I have an integrator who wants a tracked dredging robot for one customer's settling tanks, plus the hydraulic station that feeds it from the bank. Today they drain each tank and send people in with shovels. They'd take one set first, and with their other sites I expect about 40 sets a year. It's the 600 class, so a 600 mm strip per pass, 10 m deep, pumping 100 m3/h at 2 bar. Nothing over 16 mm across may get into the shore line. The operator stands on the bank and has to see what the machine is doing. The crawler must work with 40 m of line out, and nobody should have to haul or tend that line.

The crawler goes in through a hatch 2 m by 700 mm on a 500 kg hoist, then passes under pipes 1 m above the floor. The station stands outdoors on a concrete slab, in a bay 2 m by 1.3 m with 1.8 m of height, and gets rolled from tank to tank. Both units together must stay under 1.4 t with the oil tank dry, because of the truck's crane. The site has 400 V three-phase without neutral, 50 A, on a 63 A CEE socket, and we may install 23 kW of motors. Their discharge hose has a 3 in cam coupling, and there's wash water on a 3/4 in cam coupling.

On money: I'd like to build a set for about €35,000. We have no budget for big tooling at these numbers, so bear that in mind. How it's made and who supplies what is up to you.

The designer's answer:

**Where the slurry pump goes**

The flow settles the layout. 100 m3/h in a 3 in hose runs at 6.1 m/s and loses about 4.5 m of head per 10 m (friction factor 0.018). A pump on the bank would lose 18 m in 40 m of suction hose, and suction can never draw more than 10 m. So the pump goes under water, close to the bed. Behind the tracks it would need a long suction pipe that silts up. I put it between two lift arms, right behind the hood, so the suction is one short duct. The price is a heavy nose.

The impeller is 200 mm across and turns at 2250 rpm. Its tips run at 23.6 m/s, and 23.6²/(2 × 9.81) is 28 m, about the 3 bar I expect shut off. The water takes 0.0278 m3/s × 200 kPa = 5.6 kW. A 23 cm3 bent-axis motor with about 13.4 MPa left at it gives 49 N m. At the 46 N m I rate it for, that is 10.8 kW, so the pump may be as poor as 52% efficient.

Volute and impeller are cast in 42CrMo4, because I can bore and tap it before hardening. White iron would wear longer but hardly takes a thread. The plates above and below the impeller are 450 HB wear steel, and shims bring the vanes back to the lower plate as both wear.

**Getting sediment to the pump**

The hood is 616 mm over its cheeks, for at 600 the blade between them would cut only 585. Something must bring its ends to the middle. Two auger halves of opposite hand, 200 mm across with 150 mm pitch, do that. At 33 rpm, full, they move 0.0269 m2 × 0.15 m × 2 × 33 = 0.27 m3/min, or 16 m3/h. That is as thick as I want the slurry. A 50 cm3 orbital motor, relieved at 10 MPa, gives 80 N m. Times 7.5 in a worm reducer, at 70% for both, that makes about 420 N m against the 300 needed. The worm lets the motor stand upright in the middle, so both shaft ends are free for spherical roller bearings in sealed cups.

A bent screen closes the hood's front. Its 288 holes are round and 14 mm across, since slots 36 mm long would let flat pieces through edgewise. Teeth on its lower edge stand 10 mm apart and end 1 mm above the blade; sediment passes between them. The slits past the screen are about 1 mm too: the hood's back reaches up to it, and the blade fills the room between the cheeks, whose welds lie above the ramp. Round the auger motor, a skirt of soft rubber closes a gap of 2.5 mm, since the drive moves. The water passes the holes at 0.63 m/s, where slots would make it 0.38. Below, a wear-steel blade on six screws leads sediment up a ramp; it is the piece to replace. Four water jets loosen packed material.

Two 50/30 cylinders pull to lift. At 10 MPa each pulls 12.6 kN. The lever is shortest with the boom up, 74 mm, so both give 1.86 kN m. The boom with its slurry weighs at most about 160 kg; even with all of that at the auger, 0.52 m out, it needs 0.82 kN m. One cylinder would just do, but the pump fills the middle, and one at the side would twist the boom.

**One thin line instead of eleven hoses**

With the valves on the bank, pump, auger, lift and two tracks would each need two hoses, plus a drain. That is too much to reel or drag. The valve bank therefore rides in the crawler, and the tether is two DN19 hoses, a DN12 drain and one cable. The bank hangs under the lid of a dry box, with its port bosses standing through the lid, so hose ends seal on the bank itself. A driver board sits beside it. At 10 m the box sees 0.1 MPa. Its 4.76 mm floor spans 216 mm between the hull's sides: 0.1 × 216²/(2 × 4.76²) = 103 MPa. The 6.35 mm lid governs, with 321 mm between its rims: even merely resting there it sees 0.75 × 0.1 × 321²/6.35² = 192 MPa, under the 235 of S235. Its port holes, which the bank stiffens from below, have yet to be worked out. Behind the dry part the stern floods, so it doesn't lift the tracks' rear, and it holds the counterweight.

The pressure hoses may bend to R 200, so the drum has a 200 mm radius and the first turn lies at 225. A reel run at a set speed would drag the crawler or drop slack whenever the tracks slip. I hold a torque instead: 0.4 kN of pull takes 90 N m on the first turn and about 130 on a full drum. A back-drivable 0.75 kW gear motor with an encoder does this, limited to 440 N m. Oil passes through rotary unions in the hollow axles, and electricity through a slip ring.

**Tracks and power**

Rubber belts with steel cores, 180 mm wide, run on bought travel drives with brakes. Each drive gives 450 N m at a pitch radius of 126 mm, so both pull 7.1 kN. The whole crawler weighs about 4.4 kN, so the belts slip before the drives stall.

In work the pump motor takes 54 l/min, the auger 13 and the tracks 3. 70 l/min at 16 MPa is 18.7 kW, which a 22 kW motor drives at 85% efficiency. The reel's 0.75 kW and the cooler fan's 0.15 bring it to 22.9 kW. The motor stands on the tank's lid with the pump below it, and both lift out with the lid.

**What forty sets and €35,000 allow**

At this volume I cut plate by laser, fold it, saw tube and weld. Hull, hood, tank and panels need no tooling that way. Laser-cut plate runs from 1.5 mm for panels to 15.9 mm for the sprockets, and the station's frame is 38 mm square tube. Arms and cylinder lugs are S355; most other plate is S235. Pins and shafts in the water are stainless. Only two of the pieces we make are castings: the volute in sand round one core, the impeller by investment. Motors, valves, cylinders, reducer, belts, reel drive and switchgear are bought, since developing any of them would eat the budget. Arm bosses and pin holes are machined in line after welding, so the weldments need no fine fixtures.

The slurry hose between boom and hull is 797 mm long between its cuffs and bows to take up the lift. The outlet pipe is welded into the stern, so the shore line pulls on the hull and not on the pump. The crawler's small oil hoses are compact types that bend to R 55 or 65.

Assembly runs: weld, machine and paint; drives, wheels and belts; counterweight, slid in from behind; lid with valve bank; on the boom, the auger from the hood's front and the pump onto its seat; boom pinned to the hull; cylinders and hoses. In the station the reel drops in from above, then come power pack, front panel, control box and the other panels. The screen comes off with six screws, and each auger bearing cover with four. Stop buttons on door and remote act through a safety relay.

**Check against the brief**

- 600 mm strip: met, the blade cuts 601.
- 100 m3/h at 2 bar: to be tested. The shore hose's length eats into that head: 40 m of it take 18 m of the 20. The buyer must name its length and rise; if they need more, the hose must be wider or the pump stronger.
- 10 m depth: to be pressure-tested.
- Solids under 16 mm: met for all that is thicker than the slits' 1 mm or so. The holes are 14 mm across, and the gaps between the teeth, 10 by 11 mm, measure 15 from corner to corner. Thinner scraps can still slip past. Water passes the holes at 0.63 m/s, so clogging has to be tested.
- Seeing the work: missed. The camera on its mast sends its picture to the remote, but the two lamps tilt 36 degrees upward, and the hood hides the bed from them. They must move onto the hood and point down at the bed where the camera first sees it over the hood. Seats clear of the jets and of the camera's view, and leads that bend with the boom, have to be worked out; then the light is to be tested in murky water.
- 40 m of line, untended: met in length, about 45 m with three turns left on the drum. The reel's control is to be tested. So is its winding, for the model has no level-winder; if turns pile up, it needs one. The shore and wash hoses have no reel, and how they follow the crawler without a hand is still to be worked out.
- Hatch 2 m × 700 mm: met for the crawler alone, 1.72 m at the boom's longest reach and 649 mm over the auger's cover screws. With the shore hose coupled on behind, to be tested.
- 1 m under pipes: met, about 0.89 m at the pump motor's hoses.
- 500 kg hoist: about 450 kg estimated, counterweight included; to be weighed wet, with its line hanging on.
- Bay 2 × 1.3 × 1.8 m: met with the door shut, 1.85 × 1.19 × 1.62 m over lifting eyes and brake pedals, with the castors swung outward.
- Outdoors and rolled about: roof, sealed control box, four braked castors of 400 kg each; rain, and rolling on 65 mm wheels, to be tested.
- 1.4 t dry: about 1.25 t estimated, counterweight included; to be weighed.
- Supply and 23 kW: met while running, 22.9 kW of motors and about 44 A in all of the 50 allowed, on a 63 A plug. The soft start draws more for some seconds; its current and time must be set against the curve of the site's fuse, then tested.
- Couplings: met, 3 in and 3/4 in cam.
- €35,000: not costed. Bought hydraulics, cut and folded plate and only two castings serve it, but suppliers' prices and our own hours have to be added up before release.

Weak spots: the nose is heavy. Without a counterweight the centre of mass would lie only about 140 mm behind the front axle, and with the hood up and full, I estimate that the crawler would tip on a down slope of 12 degrees. So five steel plates, 46 kg in all, are bolted into the stern. At 0.75 m behind the front axle they move the centre of mass back by about 60 mm. More than 50 kg can't go there: without them the hoist has about 100 to spare, and half of that is for wet line, leftover slurry and my estimate's error. A tilt test with the hood up and full must show whether that is enough for the steepest tank floor, which the buyer has yet to name. The crawler must still drive down slopes with the hood low. The slurry hose works near its R 200 limit, tighter than the three diameters (267 mm) I would like, so it has to last a flexing test over the full lift, or be rerouted. The volute clears the plate in front of it by only 3 mm, which casting scatter can halve.

**Lamps behind the hood**

The model that follows still has its lamps on the fenders. They hold up its release.

design.py (build123d, millimetres) builds the pieces and their assembly, and ends with product, the parts list, where each made piece names the folder of its shop programs. Its other words: bodies: what moves as one, the first standing still; joins: how the copies of a body hold; joints: a tree, each at 0 in the pose drawn; loops: pins that close a linkage; couples: gears, screws, belts and cables; cables: drawn only; order: each copy with the way it comes from, and how far; show: about six seconds of the product at work; beside: lies by the product; digs: goes into the ground; yearly: how many are made in a year; spec: the ratings, loads, sizes and flows of such a product; drives: what moves each axis; tools: tool points with their payload; unit: two parts of one bought reducer or screw. Part 1 of 6:

FILE: design.py
"""Underwater tracked dredging robot, 600 class, with the hydraulic station that feeds it."""
import math
from functools import cache

from build123d import *


# ---------------------------------------------------------------- stock
T15, T19, T3, T5, T6, T8, T10, T16 = 1.52, 1.9, 3.04, 4.76, 6.35, 7.94, 9.53, 15.88  # sheet gauges
TUBE, CROSS_TUBE, TUBE_WALL = 38.1, 50.8, 3.175  # square tubes
SQUEEZED, O_RING, O_RING_GAP = 2.5, 3, 2.4  # a 3 mm gasket as fitted; an O-ring's cord and its room
CLEAR = {3: 3.4, 4: 4.5, 5: 5.5, 6: 6.6, 8: 9, 10: 11, 12: 13.5, 16: 17.5}  # clearance holes
G38, G34, PORT_DEPTH = 16.66, 26.44, 18  # oil ports G3/8 and G3/4, ISO 228
R18 = 9.73  # taper thread R1/8, ISO 7: it seals in the thread
KEY_W, KEY_H, KEY_L, KEY_SUNK, KEY_PROUD = 8, 7, 25, 4, 3.3  # DIN 6885 key and its keyways
TIGHT = 0.006  # on the radius, where a bearing ring is pressed in or on
SLIDING = 0.01  # on the radius, where an outer ring slides in its seat
TORQUE_BUSH, TORQUE_EYE = (26, 32, 3), 18  # a torque arm's rubber bush: diameter, length, and how far its core stands out; the eye's radius
SIDES = (-1, 1)  # the crawler's left and right
LOW = (Align.CENTER, Align.CENTER, Align.MIN)
HIGH = (Align.CENTER, Align.CENTER, Align.MAX)

# ---------------------------------------------------------------- crawler: x runs back from the idler's axle
CRAWLER_AT, CRAWLER_YAW = (-61, 2477, 0), 7

# Tracks
TRACK_Y, TRACK_W, LINK, LINKS, TEETH = 210, 180, 72, 32, 11
WHEELBASE = LINK * (LINKS - TEETH) / 2
PITCH_R = LINK * TEETH / 2 / math.pi
WHEEL_R, BELT_R, AXLE_Z = 118, 136, 148  # the belt's inside, its back and its tread
GUIDE_IN, GUIDE_OUT, GUIDE_H = 11, 23, 20  # guide lugs
FRAME_GAP, FRAME_TOP, FRAME_END = 102, 190, 615  # track frame
FRAME_Y = TRACK_Y - FRAME_GAP / 2 - T6
FRAME_OUTLINE = [(-45, 115, 15), (100, 115, 20), (150, 52, 20), (580, 52, 20), (FRAME_END, 110, 20), (FRAME_END, FRAME_TOP), (-45, FRAME_TOP, 25)]
FRAME_TOP_X, SCREW_PLATE_X, SCREW_PLATE_H, RINSE_X = 135, 178, 66, 425
SPANNER_AT, SPANNER_WINDOW = (225, 145), (62, 74)  # a 24 mm spanner swings 40 degrees on the tensioner's nut
PACK = 2  # of shims, at each side of a roller, an idler and its fork; made up to suit, they take up what welding and paint leave
ROLLER_X, ROLLER_R, ROLLER_W = (190, 365, 540), 45, 96
ROLLER_Z = AXLE_Z - WHEEL_R + ROLLER_R
IDLER_W, IDLER_SEAT, FORK_BACK, FORK_H = 73, 60, 128, 46
FORK_GAP = FRAME_GAP - 2 * (PACK + T10)
SEAT_DEPTH, SEAL_W, SEAL_SUNK, SLEEVE_BORE = 23, 10, 0.8, 12.5  # a 6004 bearing and its seal lie in each wheel's end, packed with waterproof grease
COVER_R, COVER_Y = 105, 297
COVER_POSTS = [(25, 176), (600, 170), (275, 80), (455, 80)]
POST_D, POST_L = 19.05, COVER_Y - FRAME_Y - FRAME_GAP - 2 * T6
CHEVRON_X, CHEVRON = (-55, 36), [(0, 0), (46, -52), (62, -44), (23, 0), (62, 44), (46, 52)]
DRIVE_SPIGOT, DRIVE_BOLTS, DRIVE_FLANGE, DRIVE_PORTS = 140, 170, 190, (-26, -56, -86)  # travel drive: its case drain and its two work ports

# Chassis
HULL_Y, WALL_Y = 108, 184  # inner faces of the hull's sides and of the dry box's walls
BOX_FRONT, BOX_BACK, FLOOR_Z, RIM_Z, SKIRT_Z = 40, 860, 398, 488, 362  # the floor clears the slurry hose with the boom down
DRY_BACK = 636  # the dry box ends here; the stern behind it floods, so that it doesn't lift the tracks' rear
BALLAST, BALLAST_X, BALLAST_PLATES, BALLAST_BOLT_Y = (212, 352), 748, 5, 145  # the counterweight in that stern
LID_Z = RIM_Z + T8 + SQUEEZED
DECK_Z = LID_Z + T6
RIM_W = 30
PIVOT, RAM_BASE, RAM_TIP, PIN_D = (-32, 434), (-105, 520), (-462, 380), 25
HORN = [(-70, 560, 40), (-142, 560, 32)]
HULL_OUTLINE = [(852, FLOOR_Z), (BOX_FRONT, FLOOR_Z), (BOX_FRONT, 500), *HORN, (-142, 495, 30), (-75, 388, 40), (30, 388, 20), (30, 190, 30), (120, 95, 30), (610, 95, 30), (690, 50, 40), (852, 50, 90)]
WALL_OUTLINE = [(BOX_BACK, SKIRT_Z), (BOX_BACK, RIM_Z), (BOX_FRONT - 1, RIM_Z), (BOX_FRONT - 1, 525, 10), *HORN, (-142, 455, 60), (-95, SKIRT_Z, 40)]
HULL_WINDOWS, CROSS_TUBES = [(190, 290), (460, 290), (715, 305), (RINSE_X, 168)], [(290, 155), (560, 155)]
BRIDGE_PATH, BRIDGE_BEND = [(800, 250), (650, 250), (650, 88), (695, 55), (775, 55)], 4  # round the travel motors
SPIGOT_D, SLURRY_HOSE_D = 76.2, 88.9  # 3 in suction hose
PIPE_BORE, PIPE_Z, PIPE_X, SADDLE_X = 63.5, 325, (750, 925), (810, 845)  # the outlet at the stern: it takes the shore line's pull into the hull
FENDER_PATH = [(BOX_BACK, 440), (820, 490), (108, 490), (42, 398), (84, 358)]
FENDER_Y, FENDER_BEND = WALL_Y + T6, 4
FENDER_W = COVER_Y - FENDER_Y
LAMP, LAMP_SCREWS, LAMP_GLAND = 92, 30, (300, 440)
PIN_FLANGE, PIN_BOLTS = 96, 68
BOARD_AT, BOARD, BOARD_HOLES, BOARD_POST, BOARD_POST_D = (540, 0), (160, 100, 1.6), (148, 88), 12, 9.525
BANK_X, BANK_W, BANK_H, BANK_COILS = (130, 430), 200, 87, (200, 250, 300, 350, 400)  # valve bank; its hoses leave room for a shackle on the front lug
BANK_Z, BANK_FLANGE, PORT_BOSS = LID_Z - SQUEEZED, (312, 250, 24), {G38: 26, G34: 38}
BANK_BOLTS = [(x, s * 113) for x in (178, 255, 332, 410) for s in SIDES] + [(134, -20), (134, 20), (426, 0)]
RAM_PORTS = [(x, s * 80) for s in SIDES for x in (155, 200)]
AUGER_PORTS, PUMP_PORTS = [(150, -40), (150, 40)], [(215, -28), (215, 28)]
DRAIN_PORTS = [(275, 0), (325, 0)]  # a gallery of its own takes the case drains from the pump's motor and both travel drives on to the tether
TRACK_PORTS = [(x, s * y) for s in SIDES for x, y in ((293, 103), (322, 79), (355, 55))]
TETHER_PORTS, TETHER_GLAND = [(395, -26), (395, 26)], (520, 144)
BANK_PORTS = [(p, G38) for p in (*RAM_PORTS, *AUGER_PORTS, *DRAIN_PORTS, *TRACK_PORTS)] + [(p, G34) for p in (*PUMP_PORTS, *TETHER_PORTS)]
CLAMP_X, CLAMP, CLAMP_PITCH, CLAMP_PLATE = (570, 650), (30, 80, 43), 45, 5  # the tether's anchor, DIN 3015-3
CLAMP_AXIS = CLAMP_PLATE + 20
LEAD_CLAMP = (675, 143)  # for the tether's drain hose and cable
LUG_X, MAST_AT, MAST_H, MAST_D, MAST_BORE = (100, 770), (95, 135), 319, 25.4, 18.4
CAMERA_NUT, CAMERA_STEM = 6, 16

# Hood and boom
AUGER, HOOD_R, HOOD_W = (-502, 204), 122, 616
CHEEK_Y = HOOD_W / 2 - T6
SHELL_TOP, SHELL_LOW, SHELL_TOP_L, SHELL_LOW_L = 65, -58, 98, 155  # where the rolled back ends, and the flats beyond; the lower one is a ramp from the bed up to the auger
SHELL_OFFSET = 18  # of the back's axis from the auger's, toward the top: the flights pass the ramp by 7
CHEEK_R, CHEEK_CORNERS = 146, [(-541, 384), (-648, 187), (-595, 12)]
SCRAPER, SCRAPER_BEVEL, SCRAPER_LAND = (80, 601), 25, 1  # the blade under the ramp's edge, half of it standing out: it meets the bed with the cheeks' corners
SCRAPER_BOLTS = [(SCRAPER[0] / 4, (k - 2.5) * 96) for k in range(6)]
SCREEN_PATH, SCREEN_W, SCREEN_BEND = [(-531.5, 379), (-634, 187), (-584.3, 22)], 602, 3  # its teeth end 1 above the blade
NOTCH, NOTCH_PITCH, NOTCHES = (9.4, 10), 18, 32  # between the teeth: height and width
BAR = 12.7
BARS = [(0, 8), (0, 78), (0, 146), (0, 206), (1, 52), (1, 104), (1, 156)]  # the screen's face, and how far down it
HOLE_ROWS, HOLE_D, HOLE_PITCH, HOLES = [(0, 43), (0, 112), (0, 176), (1, 27), (1, 78), (1, 130)], 14, 22, (2, 24)  # each row is a double one
SCREEN_BOLTS, SCREEN_BOLT_Y, TAB = [(0, 43), (1, 78), (1, 130)], 277, 28
DUCT_Y, DUCT_LAP, DUCT_BACK, DUCT_BEND, TOWER_BACK, TOWER_Z = 62, 35, -130, 6, -352, 380  # suction duct and drive tower
WORM_OFFSET, SAE_A_PILOT, SAE_A_HOLES = 75, 82.55, 106.4
WORM_X = AUGER[0] + WORM_OFFSET
REDUCER_Z, AUGER_BUSH_X, SEAT_GAP = TOWER_Z - TORQUE_BUSH[2], -508, 2.5  # the auger's drive rides on its shaft, free of the seat
ARM_Y, RAM_Y = 168, (HULL_Y + T6 + WALL_Y) / 2
ARM_BACK = [(-315, 243, 40), (-270, 286, 60), (-185, 349, 120), (-60, 390, 100), (12, 390, 40), (12, 476, 40), (-50, 476, 60), (-160, 425), (-336, 352)]
ARM_ROOT = (55, 12)  # angles between which the arm stands on the hood's back
BOSS_D, BOSS_L, BUSH_D, BUSH_FLANGE = 50, 61.6, 32, 3.5
RAM_CLOSED, RAM_STROKE, RAM_EYE_W, RAM_PORT_X, RAM_PORT_Z = 342, 62, 30, (60, 215), 48  # its ends stop the boom
RAM_ROOM = (51, 211)
SPACER_L = 19.5
JET_AT, JET_D, JET_WALL, JET_ENDS, JET_BEND, JET_RISE, JET_TAIL = (-510, 470), 25.4, 3.175, (290, -215), 60, 28, 60
FERRULE_L = 45
JET_POST_Y, NOZZLE_Y, NOZZLE_DIP = 92, (-195, -65, 65, 195), 35
POT_AT, POT_STUD = (-325, -72), 16

# Auger
AUGER_D, AUGER_PITCH, CORE_D, CORE_Y, SHAFT_D = 200, 150, 76.2, (57, 296), 40  # each core runs on over its bearing cup, and carries the flights to their tips
HUB_L, HUB_END, PLUG_WELD = 56, 248, 12
AUGER_KEY, AUGER_KEY_SUNK = (12, 8, 50), 5  # DIN 6885
AUGER_KEYS = sorted(s * y for s in SIDES for y in (27, CORE_Y[0] + HUB_L / 2, HUB_END - HUB_L / 2))  # two in the reducer, one in each hub
CUP_D, CUP_FLANGE, CUP_BOLTS, CUP_IN, CUP_RIM = 62, 110, 88, 259, 5
CUP_BEARING, CUP_BORE, CUP_RING_W = 274, 52, 18  # 22205
CUP_FLOAT = 2  # the right bearing floats so far each way, and takes up what welding leaves; shims fill that room on the left, and fix the shaft
AUGER_CLIPS = [(HUB_END, 37.5, 1.85), (CUP_BEARING + CUP_RING_W, 23.9, 1.3)]  # DIN 471 40 and 25: each groove's place, diameter and width

# Slurry pump, heights above the floor
PUMP_X, VOLUTE_Z, VOLUTE_H = -190, 328, 52
VOLUTE_OFFSET, CHANNEL_R, CHANNEL = (-8, 9), 110, 31
VOLUTE_WALL, SPIGOT_WALL = 10, 8  # the channel's wall feeds the lower flange as the casting freezes
OUTLET_TURN, OUTLET_L, SPIGOT_L, CUFF_L, CLIP_L, BEAD = 25, 190, 50, 48, 25, 2
PUMP_FLANGE, PUMP_PLUG, PUMP_BOLTS, INLET_D = 250, 204, 228, 90
PLUG_HOLLOW, WEAR_FACE = 182, 14  # wear plate and cover are hollowed to this diameter, to lighten the boom
WEAR_Z = VOLUTE_Z - VOLUTE_H - 10
SEAT_Z = WEAR_Z - T8
IMPELLER_D, VANES, VANE_Z, SHROUD_Z, SHOULDER_Z, IMPELLER_HUB_Z, IMPELLER_HUB_R = 200, 4, 306, 340, 348, 318, 23
HOUSING_Z, HOUSING_TOP, HOUSING_FLANGE, HOUSING_BOLTS = 372, 575, 150, 125
SHIM = 0.5  # more shims under the shaft's shoulder bring the vanes back to the plate as both wear
LEAD_IN = (1, 3)  # of a bore that an O-ring enters
SEAL_Z, THRUST_Z, TOP_BEARING_Z, COUPLING_Z = 362, 427, 485, 503
SEAL_SEAT_R, OIL_RING, MOTOR_PILOT, MOTOR_LEAN = 22.46, 72, 100, 25

# ---------------------------------------------------------------- station: the origin lies under its near corner
WIDTH, LENGTH, HEIGHT = 1100, 1740, 1560
MID = TUBE / 2
CASTOR_H, CASTOR_HOLES, CASTOR_TRAIL, CASTOR_R = 92, (80, 60), 30, 32.5
BASE_Z, PANEL_Z, SILL_TOP = CASTOR_H + T8, 210, 480
FLOOR_TOP = PANEL_Z + TUBE
MULLION_Y, TRESTLE_Y, TRESTLE_X = 974, 125, (320, 780)
BAY_RAILS = (1235, 1475, 1655)
POST_SCREWS = [310 + k * 282.5 for k in range(5)]
END_SCREWS = [WIDTH / 2 + k * 296 for k in (-1.5, -0.5, 0.5, 1.5)]
FRONT_SCREWS, SILL_SCREWS = (1040, 1350, 1660), (75, 497, 919)
LONG_SCREWS = [LENGTH / 2 + k * 360 for k in range(-2, 3)]
EYE_IN, GUSSET = 62, 85
VENT, VENT_PITCH, VENT_ROWS, VENT_TOP = (97, 19), (158, 53), 12, 1434
GRILLE_AT, GRILLE_RINGS, GRILLE_SLOT, GRILLE_SPOKE = (1355, 556), [42 + 26 * k for k in range(6)], 17, 10
INLET_AT, INLET_HOLE = (1145, 836), 75
GUIDE_Z, GUIDE_D, GUIDE_WALL, GUIDE_POST_Y, GUIDE_POST_TOP = (699, 530), 53.975, 2, 90, 735
GUIDE_FROM, GUIDE_TO, CAP_LIP, GUIDE_GAP = GUIDE_POST_Y + MID, MULLION_Y - MID, 4, 6
BEAM_TOP, PILLOW_H, PILLOW_BOLTS = 828, 57.2, 159
GUIDE_SLEEVE, PILLOW_SLEEVE = (15.875, 2.4, 16), (22.225, 2, 22.5)  # tube, wall and hole of the sleeves that keep bolts from crushing the frame
REEL_X, REEL_Z, REEL_Y = WIDTH / 2, BEAM_TOP + PILLOW_H, (253, 877)
DRUM_R, RING_R, RING_D, RING_WALL, SPOKES = 200, 384, 31.75, 2, 6
COLLAR_D, COLLAR_L, NEAR_END, FAR_END = 82, 55, 85, 1175  # stub axles
PORT_OUT, WELD_LAND = 35, 10  # from the spider: the collar's port, with room for a socket, and the round that is left for the weld
STUB_D, STUB_BORE, STUB_FLAT, STUB_SPIGOTS, INNER_PIPE = 49.98, 24.5, 36, (34, 8), 12
GEAR_Y, GEAR_BORE, GEAR_ARM, SLIP_Y = 1090, 50, 170, 157
REEL_KEY, REEL_KEY_SUNK, REEL_KEY_PROUD = (14, 9, 80), 5.5, 3.8  # DIN 6885
GEAR_SLEEVE_L, GEAR_GROOVE_D, GEAR_GROOVE_W = 156, 47, 2.15  # the gear motor's hollow shaft sits between two DIN 471 circlips
COIL = [292, 300, 318, 312, 330, 340, 332, 346, 340, 348, 338, 344, 346, 332, 338, 318, 322, 298, 282]  # the outer turns' radii
HOSE_D, SMALL_HOSE_D, DRAIN_HOSE_D, TETHER_CABLE_D = 28, 16, 19, 14

# The tether's inner end
NECK_D, NECK_WALL, NECK_LEGS, NECK_BEND, NECK_TURN, NECK_TILT = 19.05, 2.1, (150, 50), 40, 125, 23  # a gooseneck brings each oil port round to the drum's tangent
STUD_SEAT, TUBE_IN = 20, 18  # a tube starts so far above the port, and goes so far into its nut
LAY_R = DRUM_R + CLAMP_AXIS  # the first turn
LAY_FROM, LAY_PITCH = (218, REEL_Y[1] - 17), 452  # the supply hose crosses the drum in one turn, from this angle and y
DRAIN_ANGLE, DRAIN_Y = -30, REEL_Y[0] - T6 + STUB_SPIGOTS[0] + 22  # the drain's banjo, inside the drum, points at the spider's hole
DRUM_SLOT, DRUM_SLOT_W = (4, 22), 26  # the drain hose leaves the drum between these angles
DRUM_CLAMPS = [(290, 340), (55, DRAIN_Y + CLAMP_PITCH / 2)]  # angle and y: for both oil hoses, and for drain and cable

# Power pack
TANK_X, TANK_Y, TANK_H, TANK_BEND = (370, 1020), (1165, 1695), 450, 4  # 150 l
PAD, PAD_X = (50, 32), (TANK_X[0] - 22, TANK_X[1] + 22)
TANK_Z = FLOOR_TOP + T16 + T8
TANK_LID_Z = TANK_Z + TANK_H + T8 + SQUEEZED
TANK_TOP = TANK_LID_Z + T10
MOTOR_AT, MOTOR_BOLTS, BELL_FLANGE, BELL_H, SAE_B_HOLES = (800, 1400), 300, 15, 200, 146
FILTER_AT, RELIEF_AT, FILLER_AT, GAUGE_AT, DRAIN_AT = (447, 1612), (500, 1377), (430, 1460), (1560, 615), (1420, 300)
LEAK_AT, SWITCH_AT, RELIEF_PITCH, DIP_L = (690, 1228), (440, 1228), 46, 300  # both dip pipes end 170 under the oil
BAFFLE_X, BAFFLE_SLOT = 590, (80, 150)  # open at the top: the pump's hose drops into it as the lid goes on
COOLER_X, COOLER_FEET = 48, (75, 215)

# Control box
CABINET_AT, CABINET, CABINET_DEPTH, CABINET_FRAME, CABINET_MOUTH = (1345, 1225), (530, 400), 200, (580, 450), (480, 350)
CABINET_BEND, BEZEL_H, DOOR, DOOR_H, DOOR_SEAM = 2, 15.5, (520, 390), 14, 3  # the door is a pan, and lies in the raised bezel
LIP_H, FOAM, DOOR_GAP = 9, (12, 8), 14.1  # the lip round the mouth turns rain aside, and sinks 36% into the door's foam
DOOR_X = -T15 - T19 - DOOR_GAP
HINGE_LEAF = 12.5  # from the door's edge to the pins
LOCK_GRIP, CAM_T = DOOR_GAP + 2 * T19 + 0.05, 4
HINGE_AT = (-T15 - T19 - BEZEL_H - 5.2, CABINET_AT[0] + DOOR[0] / 2 + HINGE_LEAF)
CONTROL_Y, CONTROL_Z, LOCK_Y = [CABINET_AT[0] + 67 * k for k in (2, 1, 0, -1, -2)], (1265, 1189), 1135
CABINET_SCREWS = (1145, 1545)
BACK_PLATE, BACK_POSTS = (460, 330), (420, 290)
BACK_X = CABINET_DEPTH - 2 * T15 - POST_L - T3
SWITCHGEAR = {  # place, then width, height and depth
    "Main breaker": ((1495, 1155), (75, 120, 70)),
    "Main contactor": ((1405, 1155), (75, 120, 100)),
    "Soft starter": ((1298, 1155), (110, 130, 100)),
    "Power supply": ((1195, 1155), (60, 125, 100)),
    "Reel contactor": ((1500, 1325), (45, 80, 85)),
    "Safety relay": ((1450, 1325), (23, 90, 100)),
    "Radio controller": ((1345, 1325), (150, 80, 60)),
    "Fan relay": ((1225, 1325), (45, 80, 75)),
    "Branch breaker": ((1172, 1325), (54, 80, 70)),
    "Earth bar": ((1552, 1160), (16, 90, 25)),
}
BIG_GLANDS, SMALL_GLANDS, AERIAL_AT = [(125, 1495), (125, 1270)], [(54, 1445), (54, 1378), (54, 1245), (90, 1575), (54, 1310)], (60, 1115)
LEGEND, LEGEND_UP, LOCK_PLATE = (30, 18, 1), 25, (30, 112)
STUD_L = 15

# ---------------------------------------------------------------- screws: thread and length
# Those of the crawler, the reel and the power pack go in with medium-strength thread lock.
BOLTS = {
    **dict.fromkeys(["Back plate screw", "Cover screw", "Lid screw", "Tank lid screw", "Lid unit screw"], (8, 20)),
    "Screen screw": (8, 12), "Scraper screw": (8, 25), "Castor screw": (8, 12), "Valve bank screw": (8, 25), "Tether clamp screw": (8, 45), "Drum clamp screw": (8, 45),
    **dict.fromkeys(["Sprocket screw", "Pump seat screw", "Pump motor screw"], (10, 30)),
    "Housing screw": (8, 25), "Pump cover screw": (10, 25), "Impeller screw": (10, 25), "Foot screw": (10, 20), "Auger torque bolt": (10, 60), "Reel torque bolt": (10, 90), "Counterweight screw": (10, 100), "Oil pump screw": (12, 30),
    "Auger motor screw": (12, 30), "Axle bolt": (12, 140), "Main motor screw": (16, 60), "Tension screw": (16, 90), "Pillow bolt": (16, 80),
}
RIVET_HOLE, RIVET_HEAD, RIVET_L, PANEL_HOLE = 9, 0.5, 13, 11  # M6 rivet nuts in the frame; the panels' holes clear their thin heads
PANEL_SCREWS = ("End panel screw", "Front panel screw", "Rear panel screw")
FLANGE_BOLTS = {**dict.fromkeys([*PANEL_SCREWS, "Cabinet screw", "Cup screw", "Pin flange screw"], 16), "Slip ring screw": 30, "Roof screw": 50}  # M6
CAP_SCREWS = {"Drive screw": (10, 20), "Guide screw": (10, 50)}


# ---------------------------------------------------------------- sketches and places that several pieces share
def polar(r, angle, about=(0, 0)):
    return (about[0] + r * math.cos(math.radians(angle)), about[1] + r * math.sin(math.radians(angle)))


def bolt_circle(d, count, start=0, about=(0, 0)):
    return [polar(d / 2, start + k * 360 / count, about) for k in range(count)]


def corners(w, h, about=(0, 0)):
    return [(about[0] + i * w / 2, about[1] + j * h / 2) for i in SIDES for j in SIDES]


def rim_bolts(x0, x1, y0, y1, along, across):
    """Evenly spaced round a rectangle."""
    return [(x0 + (x1 - x0) * i / along, y0 + (y1 - y0) * j / across) for i in range(along + 1) for j in range(across + 1) if i in (0, along) or j in (0, across)]


def outline(points):
    """A polygon; a third number rounds that corner."""
    with BuildSketch() as shape:
        Polygon(*[p[:2] for p in points], align=None)
        for x, y, *radius in points:
            if radius:
                fillet(shape.vertices().sort_by_distance((x, y, 0))[0], radius[0])
    return shape.sketch


def half_section(points):
    """(radius, z) points, ready to revolve about z."""
    return Plane.XZ * outline(points)


def folded(path, thickness, radius):
    """The section of a sheet whose outer face follows the path, which turns left at each bend."""
    points = [Vector(*p) for p in path]
    lefts = [(b - a).normalized().rotate(Axis.Z, 90) for a, b in zip(points, points[1:])]
    mitres = [(a + b) / (1 + a.dot(b)) for a, b in zip(lefts, lefts[1:])]
    inner = [p + m * thickness for p, m in zip(points, [lefts[0], *mitres, lefts[-1]])]
    with BuildSketch() as section:
        with BuildLine():
            FilletPolyline(*points, radius=radius + thickness)
            FilletPolyline(*inner, radius=radius)
            Line(points[0], inner[0])
            Line(points[-1], inner[-1])
        make_face()
    return section.sketch


def keyed(d, width=KEY_W, proud=KEY_PROUD):
    """A round with a key or keyway toward +x."""
    with BuildSketch() as shape:
        Circle(d / 2)
        Rectangle(d / 2 + proud, width, align=(Align.MIN, Align.CENTER))
    return shape.sketch


def aim(at, z, x=None):
    return Location(Plane(origin=at, z_dir=z, x_dir=x))


def side(y, x=0, z=0):
    """A plate drawn in x and z, from y toward the viewer."""
    return aim((x, y, z), (0, -1, 0), (1, 0, 0))


def pair(y, thickness, x=0, z=0):
    """The left and the right copy of such a plate, their inner faces y from the middle."""
    return [side(-y, x, z), side(y + thickness, x, z)]


def across(x, y=0, z=0):
    """A plate drawn in y and z, from x toward +x."""
    return aim((x, y, z), (1, 0, 0), (0, 1, 0))


def outward(s, y, at):
    """On the crawler's side s, z pointing out."""
    return aim((at[0], s * y, at[1]), (0, s, 0), (1, 0, 0))


def on_path(path, face, along, z=0):
    """On the outer face of a folded sheet: z out of it, x along the path."""
    a, b = Vector(*path[face]), Vector(*path[face + 1])
    way = (b - a).normalized()
    return aim(a + way * along + Vector(0, 0, z), way.rotate(Axis.Z, -90), way)


def on_shell(angle, beyond=0):
    """A point of the hood's back, or on the flat that leaves it there."""
    return polar(beyond, angle + math.copysign(90, angle), polar(HOOD_R, angle, SHELL_AT))


SHELL_AT = polar(SHELL_OFFSET, SHELL_TOP, AUGER)
SHELL_PATH = [on_shell(SHELL_LOW, SHELL_LOW_L), polar(HOOD_R / math.cos(math.radians((SHELL_TOP - SHELL_LOW) / 2)), (SHELL_TOP + SHELL_LOW) / 2, SHELL_AT), on_shell(SHELL_TOP, SHELL_TOP_L)]
DUCT_START, DUCT_RISE = on_shell(SHELL_LOW, DUCT_LAP), 17
DUCT_PATH = [DUCT_START, (DUCT_BACK, DUCT_START[1] + (DUCT_BACK - DUCT_START[0]) * math.tan(math.radians(DUCT_RISE))), (DUCT_BACK, SEAT_Z)]
TANK_PATH = [(TANK_Y[0], TANK_Z + TANK_H), (TANK_Y[0], TANK_Z), (TANK_Y[1], TANK_Z), (TANK_Y[1], TANK_Z + TANK_H)]
CABINET_PATH = [(0, -CABINET[1] / 2), (CABINET_DEPTH, -CABINET[1] / 2), (CABINET_DEPTH, CABINET[1] / 2), (0, CABINET[1] / 2)]
LIP_PATH = [(i * (CABINET_MOUTH[0] / 2 - 0.2), j * (0.2 - CABINET_MOUTH[1] / 2)) for i, j in ((-1, 0), (-1, 1), (1, 1), (1, 0))]
LID_BOLTS = rim_bolts(BOX_FRONT + 18, BOX_BACK - 18, -WALL_Y + 12, WALL_Y - 12, 7, 3) + [(DRY_BACK - 18, s * (WALL_Y - 12) / 3) for s in SIDES]
TANK_BOLTS = rim_bolts(TANK_X[0] + 18, TANK_X[1] - 18, TANK_Y[0] + 18, TANK_Y[1] - 18, 4, 3)
LAMP_SEAT = on_path(FENDER_PATH, 2, math.dist(*FENDER_PATH[2:4]) / 2, FENDER_W / 2)
SCRAPER_SEAT = on_path(SHELL_PATH, 0, 0, CHEEK_Y)
OUTLET = Plane(origin=(*polar(CHANNEL_R, 90 - OUTLET_TURN, VOLUTE_OFFSET), 0), x_dir=(0, 0, 1), z_dir=(*polar(1, -OUTLET_TURN), 0))
PUMP_MOTOR_HEAD = Pos(0, 0, 75) * Rot(0, MOTOR_LEAN, 0) * Pos(0, 0, 95)


# ================================================================ chassis
def make_hull_side():
    with BuildPart() as plate:
        with BuildSketch():
            add(outline(HULL_OUTLINE))
            with Locations(PIVOT, RAM_BASE):
                Circle(PIN_D / 2, mode=Mode.SUBTRACT)
            with Locations(*HULL_WINDOWS):
                SlotOverall(170, 90, mode=Mode.SUBTRACT)  # rinsing windows
            with Locations(*CROSS_TUBES):
                RectangleRounded(CROSS_TUBE + 0.3, CROSS_TUBE + 0.3, TUBE_WALL, mode=Mode.SUBTRACT)
            with Locations((WHEELBASE, AXLE_Z)):
                Circle(DRIVE_SPIGOT / 2 + 0.2, mode=Mode.SUBTRACT)
                with Locations(*bolt_circle(DRIVE_BOLTS, 8, 22.5)):
                    Circle(CLEAR[10] / 2, mode=Mode.SUBTRACT)
        extrude(amount=T6)
    return plate.part


def make_box_wall():
    with BuildPart() as plate:
        with BuildSketch():
            add(outline(WALL_OUTLINE))
            with Locations(PIVOT, RAM_BASE):
                Circle(PIN_D / 2, mode=Mode.SUBTRACT)
            with Locations(*bolt_circle(PIN_BOLTS, 4, 45, PIVOT)):
                Circle(3, mode=Mode.SUBTRACT)  # M6
            with Locations(LAMP_GLAND):
                Circle(8, mode=Mode.SUBTRACT)  # M16 x 1.5
        extrude(amount=T6)
    return plate.part


def make_box_end():
    with BuildPart() as plate:
        Box(2 * WALL_Y, RIM_Z - FLOOR_Z - T5, T6, align=(Align.CENTER, Align.MIN, Align.MIN))
    return plate.part


def make_box_floor():
    with BuildPart() as plate:
        Box(BOX_BACK - BOX_FRONT, 2 * WALL_Y, T5, align=(Align.MIN, Align.CENTER, Align.MIN))
        with Locations(*[(BALLAST_X - BOX_FRONT, s * BALLAST_BOLT_Y) for s in SIDES]):
            Hole(CLEAR[10] / 2)
    return plate.part


def make_counterweight_plate():
    with BuildPart() as plate:
        Box(*BALLAST, T16, align=LOW)
        with Locations(*[(0, s * BALLAST_BOLT_Y) for s in SIDES]):
            Hole(CLEAR[10] / 2)
    return plate.part


def lid_face(hole, opening):
    """The outline that rim, gasket and lid share."""
    with BuildSketch() as face:
        with Locations(((BOX_FRONT + BOX_BACK) / 2, 0)):
            RectangleRounded(BOX_BACK - BOX_FRONT, 2 * FENDER_Y, 4)
        for front, back in ((BOX_FRONT + RIM_W, DRY_BACK - RIM_W), (DRY_BACK, BOX_BACK - RIM_W)) if opening else ():
            with Locations(((front + back) / 2, 0)):
                RectangleRounded(back - front, 2 * (FENDER_Y - RIM_W), 10, mode=Mode.SUBTRACT)
        with Locations(*LID_BOLTS):
            Circle(hole / 2, mode=Mode.SUBTRACT)
    return face.sketch


def make_box_rim():
    with BuildPart() as rim:
        extrude(lid_face(8, True), T8)  # tapped M8
    return rim.part


def make_lid_gasket():
    with BuildPart() as gasket:
        extrude(lid_face(CLEAR[8], True), T3)
    return gasket.part


def bank_holes():
    """For the valve bank's port bosses and its screws."""
    with BuildSketch() as holes:
        for at, port in BANK_PORTS:
            with Locations(at):
                Circle(PORT_BOSS[port] / 2 + 0.5)
        with Locations(*BANK_BOLTS):
            Circle(CLEAR[8] / 2)
    return holes.sketch


def make_bank_gasket():
    with BuildPart() as gasket:
        with BuildSketch():
            with Locations((sum(BANK_X) / 2, 0)):
                RectangleRounded(*BANK_FLANGE[:2], 6)
            add(bank_holes(), mode=Mode.SUBTRACT)
        extrude(amount=T3)
    return gasket.part


def make_box_lid():
    with BuildPart() as lid:
        with BuildSketch():
            add(lid_face(CLEAR[8], False))
            add(bank_holes(), mode=Mode.SUBTRACT)
            with Locations(MAST_AT):
                Circle(8, mode=Mode.SUBTRACT)  # M16 x 1.5: a gland shuts the mast off from the dry box
            with Locations(TETHER_GLAND):
                Circle(12.5, mode=Mode.SUBTRACT)  # M25 x 1.5
        extrude(amount=T6)
    return lid.part


def make_lifting_lug():
    with BuildPart() as lug:
        with BuildSketch():
            add(outline([(-32, 0), (32, 0), (27, 82, 24), (-27, 82, 24)]))
            with Locations((0, 52)):
                Circle(13, mode=Mode.SUBTRACT)
        extrude(amount=T10)
    return lug.part


def round_tube(d, bore, length):
    with BuildPart() as tube:
        with BuildSketch():
            Circle(d / 2)
            Circle(bore / 2, mode=Mode.SUBTRACT)
        extrude(amount=length)
    return tube.part


def make_camera_mast():
    with BuildPart() as mast:
        add(round_tube(MAST_D, MAST_BORE, MAST_H))
        with Locations((0, 0, MAST_H)):
            Cylinder(10, 12, align=HIGH, mode=Mode.SUBTRACT)  # M20 x 1.5
    return mast.part


def square_tube(length, left=(), front=(), through=(), d=None, size=TUBE):
    """Along z. left and front: heights of the rivet nuts' holes in the -x and the -y wall; through: holes of diameter d along y."""
    with BuildPart() as tube:
        with BuildSketch():
            RectangleRounded(size, size, TUBE_WALL)
            Rectangle(size - 2 * TUBE_WALL, size - 2 * TUBE_WALL, mode=Mode.SUBTRACT)
        extrude(amount=length)
        seats = [aim((0, 0, z), (-1, 0, 0)) for z in left] + [aim((0, 0, z), (0, -1, 0)) for z in front]
        if seats:
            with Locations(*seats):
                Cylinder(RIVET_HOLE / 2, size, align=LOW, mode=Mode.SUBTRACT)
        if through:
            with Locations(*[aim((0, 0, z), (0, 1, 0)) for z in through]):
                Cylinder(d / 2, size, mode=Mode.SUBTRACT)
    return tube.part


def make_cross_tube():
    return square_tube(2 * FRAME_Y, size=CROSS_TUBE)


def make_drive_bridge():
    """It ties the hull's sides together where the travel drives hang on them."""
    with BuildPart() as bridge:
        extrude(folded(BRIDGE_PATH, T3, BRIDGE_BEND), 2 * HULL_Y)
    return bridge.part


def make_pipe_saddle():
    with BuildPart() as saddle:
        with BuildSketch():
            add(outline([(-HULL_Y, FLOOR_Z), (-HULL_Y, 350), (-50, 252, 20), (50, 252, 20), (HULL_Y, 350), (HULL_Y, FLOOR_Z)]))
            with Locations((0, PIPE_Z)):
                Circle(SPIGOT_D / 2 + 0.2, mode=Mode.SUBTRACT)
        extrude(amount=T5)
    return saddle.part


def make_outlet_pipe():
    """z = 0 is its spigot's mouth; the bead keeps the hose on."""
    r, bore, length = SPIGOT_D / 2, PIPE_BORE / 2, PIPE_X[1] - PIPE_X[0]
    with BuildPart() as pipe:
        revolve(half_section([(bore, 0), (r, 0), (r + BEAD, 9), (r, 12), (r, length), (bore, length)]), Axis.Z)
    return pipe.part


def make_fender():
    with BuildPart() as fender:
        extrude(folded(FENDER_PATH, T19, FENDER_BEND), FENDER_W)
        with BuildSketch(Plane(LAMP_SEAT)):
            Circle(8)  # the lamp's lead
            with Locations((0, -LAMP_SCREWS), (0, LAMP_SCREWS)):
                Circle(CLEAR[5] / 2)
        extrude(amount=-T19, mode=Mode.SUBTRACT)
    return fender.part


def make_fender_side():
    with BuildPart() as plate:
        extrude(outline([*[(*p, FENDER_BEND + T19) for p in FENDER_PATH], (BOX_BACK, FENDER_PATH[-1][1], 20)]), T19)
    return plate.part


def make_board_post():
    with BuildPart() as post:
        add(round_tube(BOARD_POST_D, 3, BOARD_POST))  # M3
    return post.part


def make_valve_driver_board():
    with BuildPart() as board:
        with BuildSketch():
            Rectangle(*BOARD[:2])
            with Locations(*corners(*BOARD_HOLES)):
                Circle(1.6, mode=Mode.SUBTRACT)
        extrude(amount=BOARD[2])
    return board.part


# ================================================================ tracks
def make_track_frame_plate():
    with BuildPart() as plate:
        with BuildSketch():
            add(outline(FRAME_OUTLINE))
            with Locations(*[(x, ROLLER_Z) for x in ROLLER_X]):
                Circle(6.5, mode=Mode.SUBTRACT)
            with Locations((5, AXLE_Z)):
                SlotCenterToCenter(40, 13, mode=Mode.SUBTRACT)  # the idler's travel
            with Locations(SPANNER_AT):
                RectangleRounded(*SPANNER_WINDOW, 6, mode=Mode.SUBTRACT)
            with Locations((RINSE_X, AXLE_Z)):
                SlotOverall(170, 50, mode=Mode.SUBTRACT)  # mud falls out
        extrude(amount=T6)
    return plate.part


def make_track_frame_top():
    with BuildPart() as plate:
        Box(FRAME_END - FRAME_TOP_X, FRAME_GAP + T6, T5, align=(Align.MIN, Align.CENTER, Align.MIN))
    return plate.part


def make_screw_plate():
    with BuildPart() as plate:
        with BuildSketch():
            with Locations((0, FRAME_TOP - AXLE_Z)):
                Rectangle(FRAME_GAP, SCREW_PLATE_H, align=(Align.CENTER, Align.MAX))
            Circle(8, mode=Mode.SUBTRACT)  # M16
        extrude(amount=T16)
    return plate.part


def make_tapped_post():
    return round_tube(POST_D, 8, POST_L)  # M8


def make_track_cover():
    with BuildPart() as cover:
        with BuildSketch():
            with Locations((WHEELBASE / 2, AXLE_Z)):
                SlotCenterToCenter(WHEELBASE, 2 * COVER_R)
            with Locations(*[(x, AXLE_Z) for x in CHEVRON_X]):
                Polygon(*CHEVRON, align=None, mode=Mode.SUBTRACT)
            with Locations(*COVER_POSTS):
                Circle(CLEAR[8] / 2 + 0.5, mode=Mode.SUBTRACT)
        extrude(amount=T3)
    return cover.part


def make_sprocket():
    with BuildPart() as sprocket:
        with BuildSketch():
            Circle(WHEEL_R)
            with PolarLocations(0, TEETH):
                add(outline([(112, -19), (134, -9, 6), (134, 9, 6), (112, 19)]))
            Circle(DRIVE_SPIGOT / 2 + 0.2, mode=Mode.SUBTRACT)
            with Locations(*bolt_circle(DRIVE_BOLTS, 8, 22.5)):
                Circle(CLEAR[10] / 2, mode=Mode.SUBTRACT)
        extrude(amount=T16)
    return sprocket.part


def wheel_bore(width):
    """From the top end down: a 6004 seat with its lead-in at each end."""
    half = [(21.5, width / 2), (21 - TIGHT, width / 2 - 0.8), (21 - TIGHT, width / 2 - SEAT_DEPTH), (18, width / 2 - SEAT_DEPTH)]
    return half + [(r, -z) for r, z in reversed(half)]


def make_track_roller():
    end, waist = ROLLER_W / 2, GUIDE_OUT + 2
    half = [(ROLLER_R - GUIDE_H - 1, waist), (ROLLER_R, waist), (ROLLER_R, end - 2), (ROLLER_R - 2, end)]
    with BuildPart() as roller:
        revolve(half_section([(r, -z) for r, z in reversed(half)] + half + wheel_bore(ROLLER_W)), Axis.Z)
    return roller.part


def make_idler_hub():
    end, seat = IDLER_W / 2, IDLER_SEAT / 2
    with BuildPart() as hub:
        revolve(half_section([(seat + 2, -end), (seat + 3, 1 - end), (seat + 3, -T16 / 2), (seat, -T16 / 2), (seat, end - 1), (seat - 1, end), *wheel_bore(IDLER_W)]), Axis.Z)
    return hub.part


def make_idler_disc():
    with BuildPart() as disc:
        with BuildSketch():
            Circle(WHEEL_R)
            Circle(IDLER_SEAT / 2 + 0.2, mode=Mode.SUBTRACT)
            with Locations(*bolt_circle(140, 6)):
                Circle(25, mode=Mode.SUBTRACT)
        extrude(amount=T16)
    return disc.part


def axle_sleeve(length, wheel):
    half = [(12.5, wheel / 2 - SEAT_DEPTH), (10 + TIGHT, wheel / 2 - SEAT_DEPTH), (10 + TIGHT, length / 2 - 1), (9.5, length / 2), (SLEEVE_BORE / 2, length / 2)]
    with BuildPart() as sleeve:
        revolve(half_section(half + [(r, -z) for r, z in reversed(half)]), Axis.Z)
    return sleeve.part


def make_roller_sleeve():
    return axle_sleeve(FRAME_GAP - 2 * PACK, ROLLER_W)


def make_idler_sleeve():
    return axle_sleeve(FORK_GAP - 2 * PACK, IDLER_W)


def make_fork_leg():
    with BuildPart() as leg:
        with BuildSketch():
            add(outline([(-FORK_H / 2, -FORK_H / 2, 15), (FORK_BACK, -FORK_H / 2), (FORK_BACK, FORK_H / 2), (-FORK_H / 2, FORK_H / 2, 15)]))
            Circle(6.25, mode=Mode.SUBTRACT)
        extrude(amount=T10)
    return leg.part


def make_fork_back():
    with BuildPart() as back:
        Box(FORK_GAP + 2 * T10, FORK_H, T10, align=LOW)
    return back.part


# ================================================================ hood and boom
def make_hood_shell():
    with BuildPart() as shell:
        extrude(folded(SHELL_PATH, T5, HOOD_R - T5), 2 * CHEEK_Y)
        with BuildSketch(Plane.XY.offset(CHEEK_Y)):  # the slot for the duct and the auger's drive
            Polygon(polar(20, SHELL_LOW, DUCT_START), (-300, 60), (-300, 420), (-600, 420), polar(-20, SHELL_LOW, DUCT_START), align=None)
        extrude(amount=DUCT_Y, both=True, mode=Mode.SUBTRACT)
        with Locations(*[SCRAPER_SEAT * Pos(*p) for p in SCRAPER_BOLTS]):
            Cylinder(CLEAR[8] / 2, T5, align=HIGH, mode=Mode.SUBTRACT)
    return shell.part


def make_scraper():
    """z = 0 lies on the ramp's underside, and -x points ahead. Its bevel faces the bed, and clears it by 7 degrees."""
    half, width = SCRAPER[0] / 2, SCRAPER[1]
    heel = (T8 - SCRAPER_LAND) / math.tan(math.radians(SCRAPER_BEVEL))
    with BuildPart() as blade:
        extrude(Plane.XZ * outline([(-half, 0), (half, 0), (half, T8), (heel - half, T8), (-half, SCRAPER_LAND)]), width / 2, both=True)
        with Locations(*SCRAPER_BOLTS):
            Hole(CLEAR[8] / 2)
    return blade.part


def make_hood_cheek():
    def tangent(point, turn):
        dx, dz = point[0] - AUGER[0], point[1] - AUGER[1]
        return polar(CHEEK_R, math.degrees(math.atan2(dz, dx) + turn * math.acos(CHEEK_R / math.hypot(dx, dz))), AUGER)

    top, low = tangent(CHEEK_CORNERS[0], -1), tangent(CHEEK_CORNERS[-1], 1)
    with BuildPart() as cheek:
        with BuildSketch():
            with BuildLine():
                FilletPolyline(top, *CHEEK_CORNERS, low, radius=4)
                ThreePointArc(low, polar(CHEEK_R, 0, AUGER), top)
            make_face()
            with Locations(AUGER):
                Circle(CUP_D / 2 + 0.15, mode=Mode.SUBTRACT)
            with Locations(*bolt_circle(CUP_BOLTS, 4, 45, AUGER)):
                Circle(3, mode=Mode.SUBTRACT)  # M6
        extrude(amount=T6)
    return cheek.part


def make_duct_side():
    top, low, front = on_shell(SHELL_TOP), on_shell(SHELL_LOW), SHELL_PATH[-1]
    with BuildPart() as plate:
        with BuildSketch():
            with BuildLine():
                Polyline(top, front, (front[0] + 4, TOWER_Z), (TOWER_BACK, TOWER_Z), (TOWER_BACK, SEAT_Z), (DUCT_BACK + 5, SEAT_Z), (DUCT_BACK + 5, DUCT_PATH[1][1] - 6), polar(6, SHELL_LOW, DUCT_START), DUCT_START, low)
                ThreePointArc(low, on_shell(0), top)
            make_face()
        extrude(amount=T5)
    return plate.part


def make_duct_floor():
    with BuildPart() as floor:
        extrude(folded(DUCT_PATH, T5, DUCT_BEND), 2 * DUCT_Y)
    return floor.part


def make_tower_back():
    """It ends at the pump's seat: the duct below is open, for all that enters has passed the screen."""
    with BuildPart() as plate:
        Box(2 * DUCT_Y, TOWER_Z - SEAT_Z, T5, align=(Align.CENTER, Align.MIN, Align.MIN))
    return plate.part


def sae_a_flange(gap=0):
    with BuildSketch() as flange:
        Circle(48 + gap)
        SlotCenterToCenter(SAE_A_HOLES, 26 + 2 * gap)
    return flange.sketch


def make_drive_seat():
    edge, front, (ear_x, ear_y) = DUCT_Y + 10, SHELL_PATH[-1][0], POT_AT
    with BuildPart() as seat:
        with BuildSketch():
            add(outline([(front, -edge, 5), (-385, -edge, 20), (-360, ear_y - 15, 20), (ear_x + 15, ear_y - 15, 12), (ear_x + 15, ear_y + 15, 12), (TOWER_BACK + 6, ear_y + 30, 15), (TOWER_BACK + 6, edge, 5), (front, edge, 5)]))
            with Locations((WORM_X, 0)):
                add(sae_a_flange(SEAT_GAP), mode=Mode.SUBTRACT)  # the motor's flange passes through
            with Locations((AUGER_BUSH_X, 0)):
                Circle(CLEAR[10] / 2, mode=Mode.SUBTRACT)
            with Locations(POT_AT):
                Circle(5, mode=Mode.SUBTRACT)  # M10
        extrude(amount=T6)
    return seat.part


def make_drive_skirt():
    """Soft, for the auger's drive moves in it. It leaves room for the torque bolt's head."""
    with BuildPart() as skirt:
        with BuildSketch():
            add(sae_a_flange(SEAT_GAP + 4))
            add(sae_a_flange(0.1), mode=Mode.SUBTRACT)
            with Locations((AUGER_BUSH_X - WORM_X, 0)):
                Circle(11, mode=Mode.SUBTRACT)
        extrude(amount=T3)
    return skirt.part


def make_pump_seat():
    with BuildPart() as seat:
        with BuildSketch():
            add(outline([(TOWER_BACK, -ARM_Y), (-305, -ARM_Y), (-255, -105, 30), (-85, -105, 25), (-85, 105, 25), (-255, 105, 30), (-305, ARM_Y), (TOWER_BACK, ARM_Y)]))
            with Locations((PUMP_X, 0)):
                Circle(INLET_D / 2 + 2, mode=Mode.SUBTRACT)
                with Locations(*bolt_circle(PUMP_BOLTS, 4, 45)):
                    Circle(CLEAR[10] / 2, mode=Mode.SUBTRACT)
        extrude(amount=T8)
    return seat.part


def make_lift_arm():
    root = [on_shell(angle) for angle in ARM_ROOT]
    with BuildPart() as arm:
        with BuildSketch():
            add(outline([*root, *ARM_BACK]))
            with Locations(SHELL_AT):
                Circle(HOOD_R, mode=Mode.SUBTRACT)
            with Locations(PIVOT):
                Circle(BOSS_D / 2 + 0.2, mode=Mode.SUBTRACT)
        extrude(amount=T10)
    return arm.part


def bush_section(d, bore, length, edge=0.5):
    """A ring with its four edges broken."""
    r, b = d / 2, bore / 2
    return half_section([(b + edge, 0), (r - edge, 0), (r, edge), (r, length - edge), (r - edge, length), (b + edge, length), (b, length - edge), (b, edge)])


def make_arm_boss():
    """Both are bored in line once the boom is welded."""
    with BuildPart() as boss:
        revolve(bush_section(BOSS_D, BUSH_D, BOSS_L, 0.8), Axis.Z)
    return boss.part

def make_ram_lug():
    """It runs on as a rib round the hood's back, down to the pump's seat."""
    (x, z), foot = RAM_TIP, SEAT_Z + T8
    with BuildPart() as lug:
        with BuildSketch():
            add(outline([on_shell(SHELL_TOP, 84), on_shell(SHELL_TOP), (SHELL_AT[0] + 60, foot), (-325, foot), (-345, 335, 60), (x + 34, z + 22, 26), (x - 14, z + 38, 26)]))
            with Locations(SHELL_AT):
                Circle(HOOD_R, mode=Mode.SUBTRACT)
            with Locations(RAM_TIP):
                Circle(PIN_D / 2, mode=Mode.SUBTRACT)
        extrude(amount=T6)
    return lug.part


PIN_GRIP, PIN_R = WALL_Y + T6 - HULL_Y, PIN_D / 2 - 0.03


def make_pivot_pin():
    with BuildPart() as pin:
        revolve(half_section([(0, -PIN_GRIP - 4), (PIN_R - 1, -PIN_GRIP - 4), (PIN_R, -PIN_GRIP - 2), (PIN_R, T6 + 5), (PIN_R - 1, T6 + 6), (0, T6 + 6)]), Axis.Z)
    return pin.part


def make_pin_flange():
    with BuildPart() as flange:
        with BuildSketch():
            Circle(PIN_FLANGE / 2)
            Circle(PIN_D / 2 + 0.1, mode=Mode.SUBTRACT)
            with Locations(*bolt_circle(PIN_BOLTS, 4, 45)):
                Circle(CLEAR[6] / 2, mode=Mode.SUBTRACT)
        extrude(amount=T6)
    return flange.part


def make_ram_pin():
    groove, end = -PIN_GRIP - 0.5, -PIN_GRIP - 6  # for a DIN 471 circlip
    with BuildPart() as pin:
        revolve(half_section([(0, end), (PIN_R - 1, end), (PIN_R, end + 1.5), (PIN_R, groove - 1.3), (11.95, groove - 1.3), (11.95, groove), (PIN_R, groove), (PIN_R, 0), (15.5, 0), (15.5, 3), (14.5, 4), (0, 4)]), Axis.Z)
    return pin.part


def make_ram_spacer():
    with BuildPart() as spacer:
        revolve(bush_section(34, PIN_D + 0.3, SPACER_L), Axis.Z)
    return spacer.part


def make_screen():
    with BuildPart() as screen:
        extrude(folded(SCREEN_PATH, T19, SCREEN_BEND), SCREEN_W)
        with BuildSketch(*[Plane(on_path(SCREEN_PATH, *row, SCREEN_W / 2)) for row in HOLE_ROWS]):
            with GridLocations(HOLE_PITCH, HOLE_PITCH, *HOLES):
                Circle(HOLE_D / 2)  # nothing passes that the pump can't
        extrude(amount=-T19, mode=Mode.SUBTRACT)
        with BuildSketch(Plane(on_path(SCREEN_PATH, 1, math.dist(*SCREEN_PATH[1:]), SCREEN_W / 2))):
            with GridLocations(0, NOTCH_PITCH, 1, NOTCHES):
                Rectangle(2 * NOTCH[0], NOTCH[1])  # sediment enters between the teeth that are left
        extrude(amount=-T19, mode=Mode.SUBTRACT)
        with Locations(*[on_path(SCREEN_PATH, *row, SCREEN_W / 2 + s * SCREEN_BOLT_Y) for row in SCREEN_BOLTS for s in SIDES]):
            Cylinder(5, T19, align=HIGH, mode=Mode.SUBTRACT)
    return screen.part


def make_screen_bar():
    with BuildPart() as bar:
        Box(BAR, BAR, SCREEN_W - 2 * T10, align=LOW)
    return bar.part


def make_screen_stile():
    """It lies on the screen's face, and frames the bars' ends."""
    with BuildPart() as stile:
        extrude(folded(SCREEN_PATH, -BAR, SCREEN_BEND + T19 + BAR), T10)
    return stile.part


def make_screen_tab():
    """Its +y edge is welded to the cheek."""
    with BuildPart() as tab:
        with Locations((0, -TAB / 2)):
            Box(TAB, TAB / 2 + CHEEK_Y - SCREEN_BOLT_Y, T8, align=(Align.CENTER, Align.MIN, Align.MIN))
        Hole(4)  # M8
    return tab.part


def make_jet_pipe():
    """Along y, then bent round toward +x."""
    far, near = JET_ENDS
    with BuildPart() as pipe:
        with BuildLine():
            FilletPolyline((0, far), (0, near - JET_BEND), (JET_BEND + JET_TAIL, near - JET_BEND), radius=JET_BEND)
        with BuildSketch(Plane.XZ.offset(-far)):
            Circle(JET_D / 2)
            Circle(JET_D / 2 - JET_WALL, mode=Mode.SUBTRACT)
        sweep()
        with Locations(*[nozzle_seat(y) for y in NOZZLE_Y]):
            Cylinder(5, JET_D / 2, align=HIGH, mode=Mode.SUBTRACT)
    return pipe.part


def nozzle_seat(y):
    return Pos(0, y, 0) * Rot(0, -90 - NOZZLE_DIP + JET_RISE, 0) * Pos(0, 0, JET_D / 2)


def make_jet_cap():
    with BuildPart() as cap:
        Cylinder(JET_D / 2 - 1, T3, align=LOW)
    return cap.part


def make_jet_post():
    x, z = JET_AT
    with BuildPart() as post:
        with BuildSketch():
            add(outline([on_shell(SHELL_TOP, 90), on_shell(SHELL_TOP, 56), (x + 22, z + 22, 20), (x - 22, z + 22, 20)]))
            with Locations(JET_AT):
                Circle(JET_D / 2 + 0.2, mode=Mode.SUBTRACT)
        extrude(amount=T6)
    return post.part


def make_jet_nozzle():
    with BuildPart() as nozzle:
        revolve(half_section([(2.5, -5), (4.3, -5), (4.8, -4.5), (4.8, 0), (7.5, 0), (7.5, 44), (4.5, 56), (1.5, 56), (1.5, 48), (2.5, 47.4)]), Axis.Z)  # jet 3
    return nozzle.part


# ================================================================ auger
def make_auger_shaft():
    def groove(r, z, d, width):
        return [(r, z), (d / 2, z), (d / 2, z + width), (r, z + width)]

    r, land, seat, shoulder, end = SHAFT_D / 2, 15, 12.5 + TIGHT, HUB_END + 7, CORE_Y[1]
    half = [*groove(r, *AUGER_CLIPS[0]), (r, shoulder - 1), (r - 1, shoulder), (land, shoulder), (land, CUP_BEARING - 1.5), (land - 0.5, CUP_BEARING), (seat, CUP_BEARING), *groove(seat, *AUGER_CLIPS[1]), (seat, end - 1), (11.8, end), (0, end)]
    width, height, length = AUGER_KEY
    with BuildPart() as shaft:
        revolve(half_section(half + [(r, -z) for r, z in reversed(half)]), Axis.Z)
        with BuildSketch(Plane.YZ.offset(r - AUGER_KEY_SUNK)):
            with Locations(*[(0, z) for z in AUGER_KEYS]):
                SlotOverall(length, width, rotation=90)
        extrude(amount=height, mode=Mode.SUBTRACT)
    return shaft.part


def make_auger_core():
    with BuildPart() as core:
        add(round_tube(CORE_D, CORE_D - 2 * T5, CORE_Y[1] - CORE_Y[0]))
        with Locations(aim((0, 0, HUB_END - HUB_L / 2 - CORE_Y[0]), (0, 1, 0))):
            Cylinder(PLUG_WELD / 2, CORE_D, mode=Mode.SUBTRACT)  # the outer hub is plug-welded through these
    return core.part


def make_auger_hub():
    with BuildPart() as hub:
        revolve(bush_section(CORE_D - 2 * T5 - 0.4, SHAFT_D + 0.25, HUB_L, 1), Axis.Z)
        extrude(keyed(SHAFT_D, AUGER_KEY[0]), HUB_L, mode=Mode.SUBTRACT)
    return hub.part


def helicoid(section, hand, start=0, turn=178):
    """A (radius, z) section screwed about z at the auger's pitch."""
    path = Wire([Edge.make_helix(AUGER_PITCH, AUGER_PITCH * turn / 360, CORE_D / 2, lefthand=hand < 0)])
    solid = Solid.sweep(half_section(section).face(), path, is_frenet=True)
    return solid.moved(Location((0, 0, AUGER_PITCH * start / 360), (0, 0, hand * start)))


def flight_faces(radii):
    """Half the flight's thickness along the axis at each radius: it stands steeper near the core."""
    return [(r, T5 / 2 * math.hypot(1, AUGER_PITCH / 2 / math.pi / r)) for r in radii]


def flight(hand):
    top = flight_faces((CORE_D / 2, 58, AUGER_D / 2))
    with BuildPart() as segment:  # half a turn, less the gap for its weld
        add(helicoid(top + [(r, -z) for r, z in reversed(top)], hand))
    return segment.part


def make_right_hand_flight():
    return flight(1)
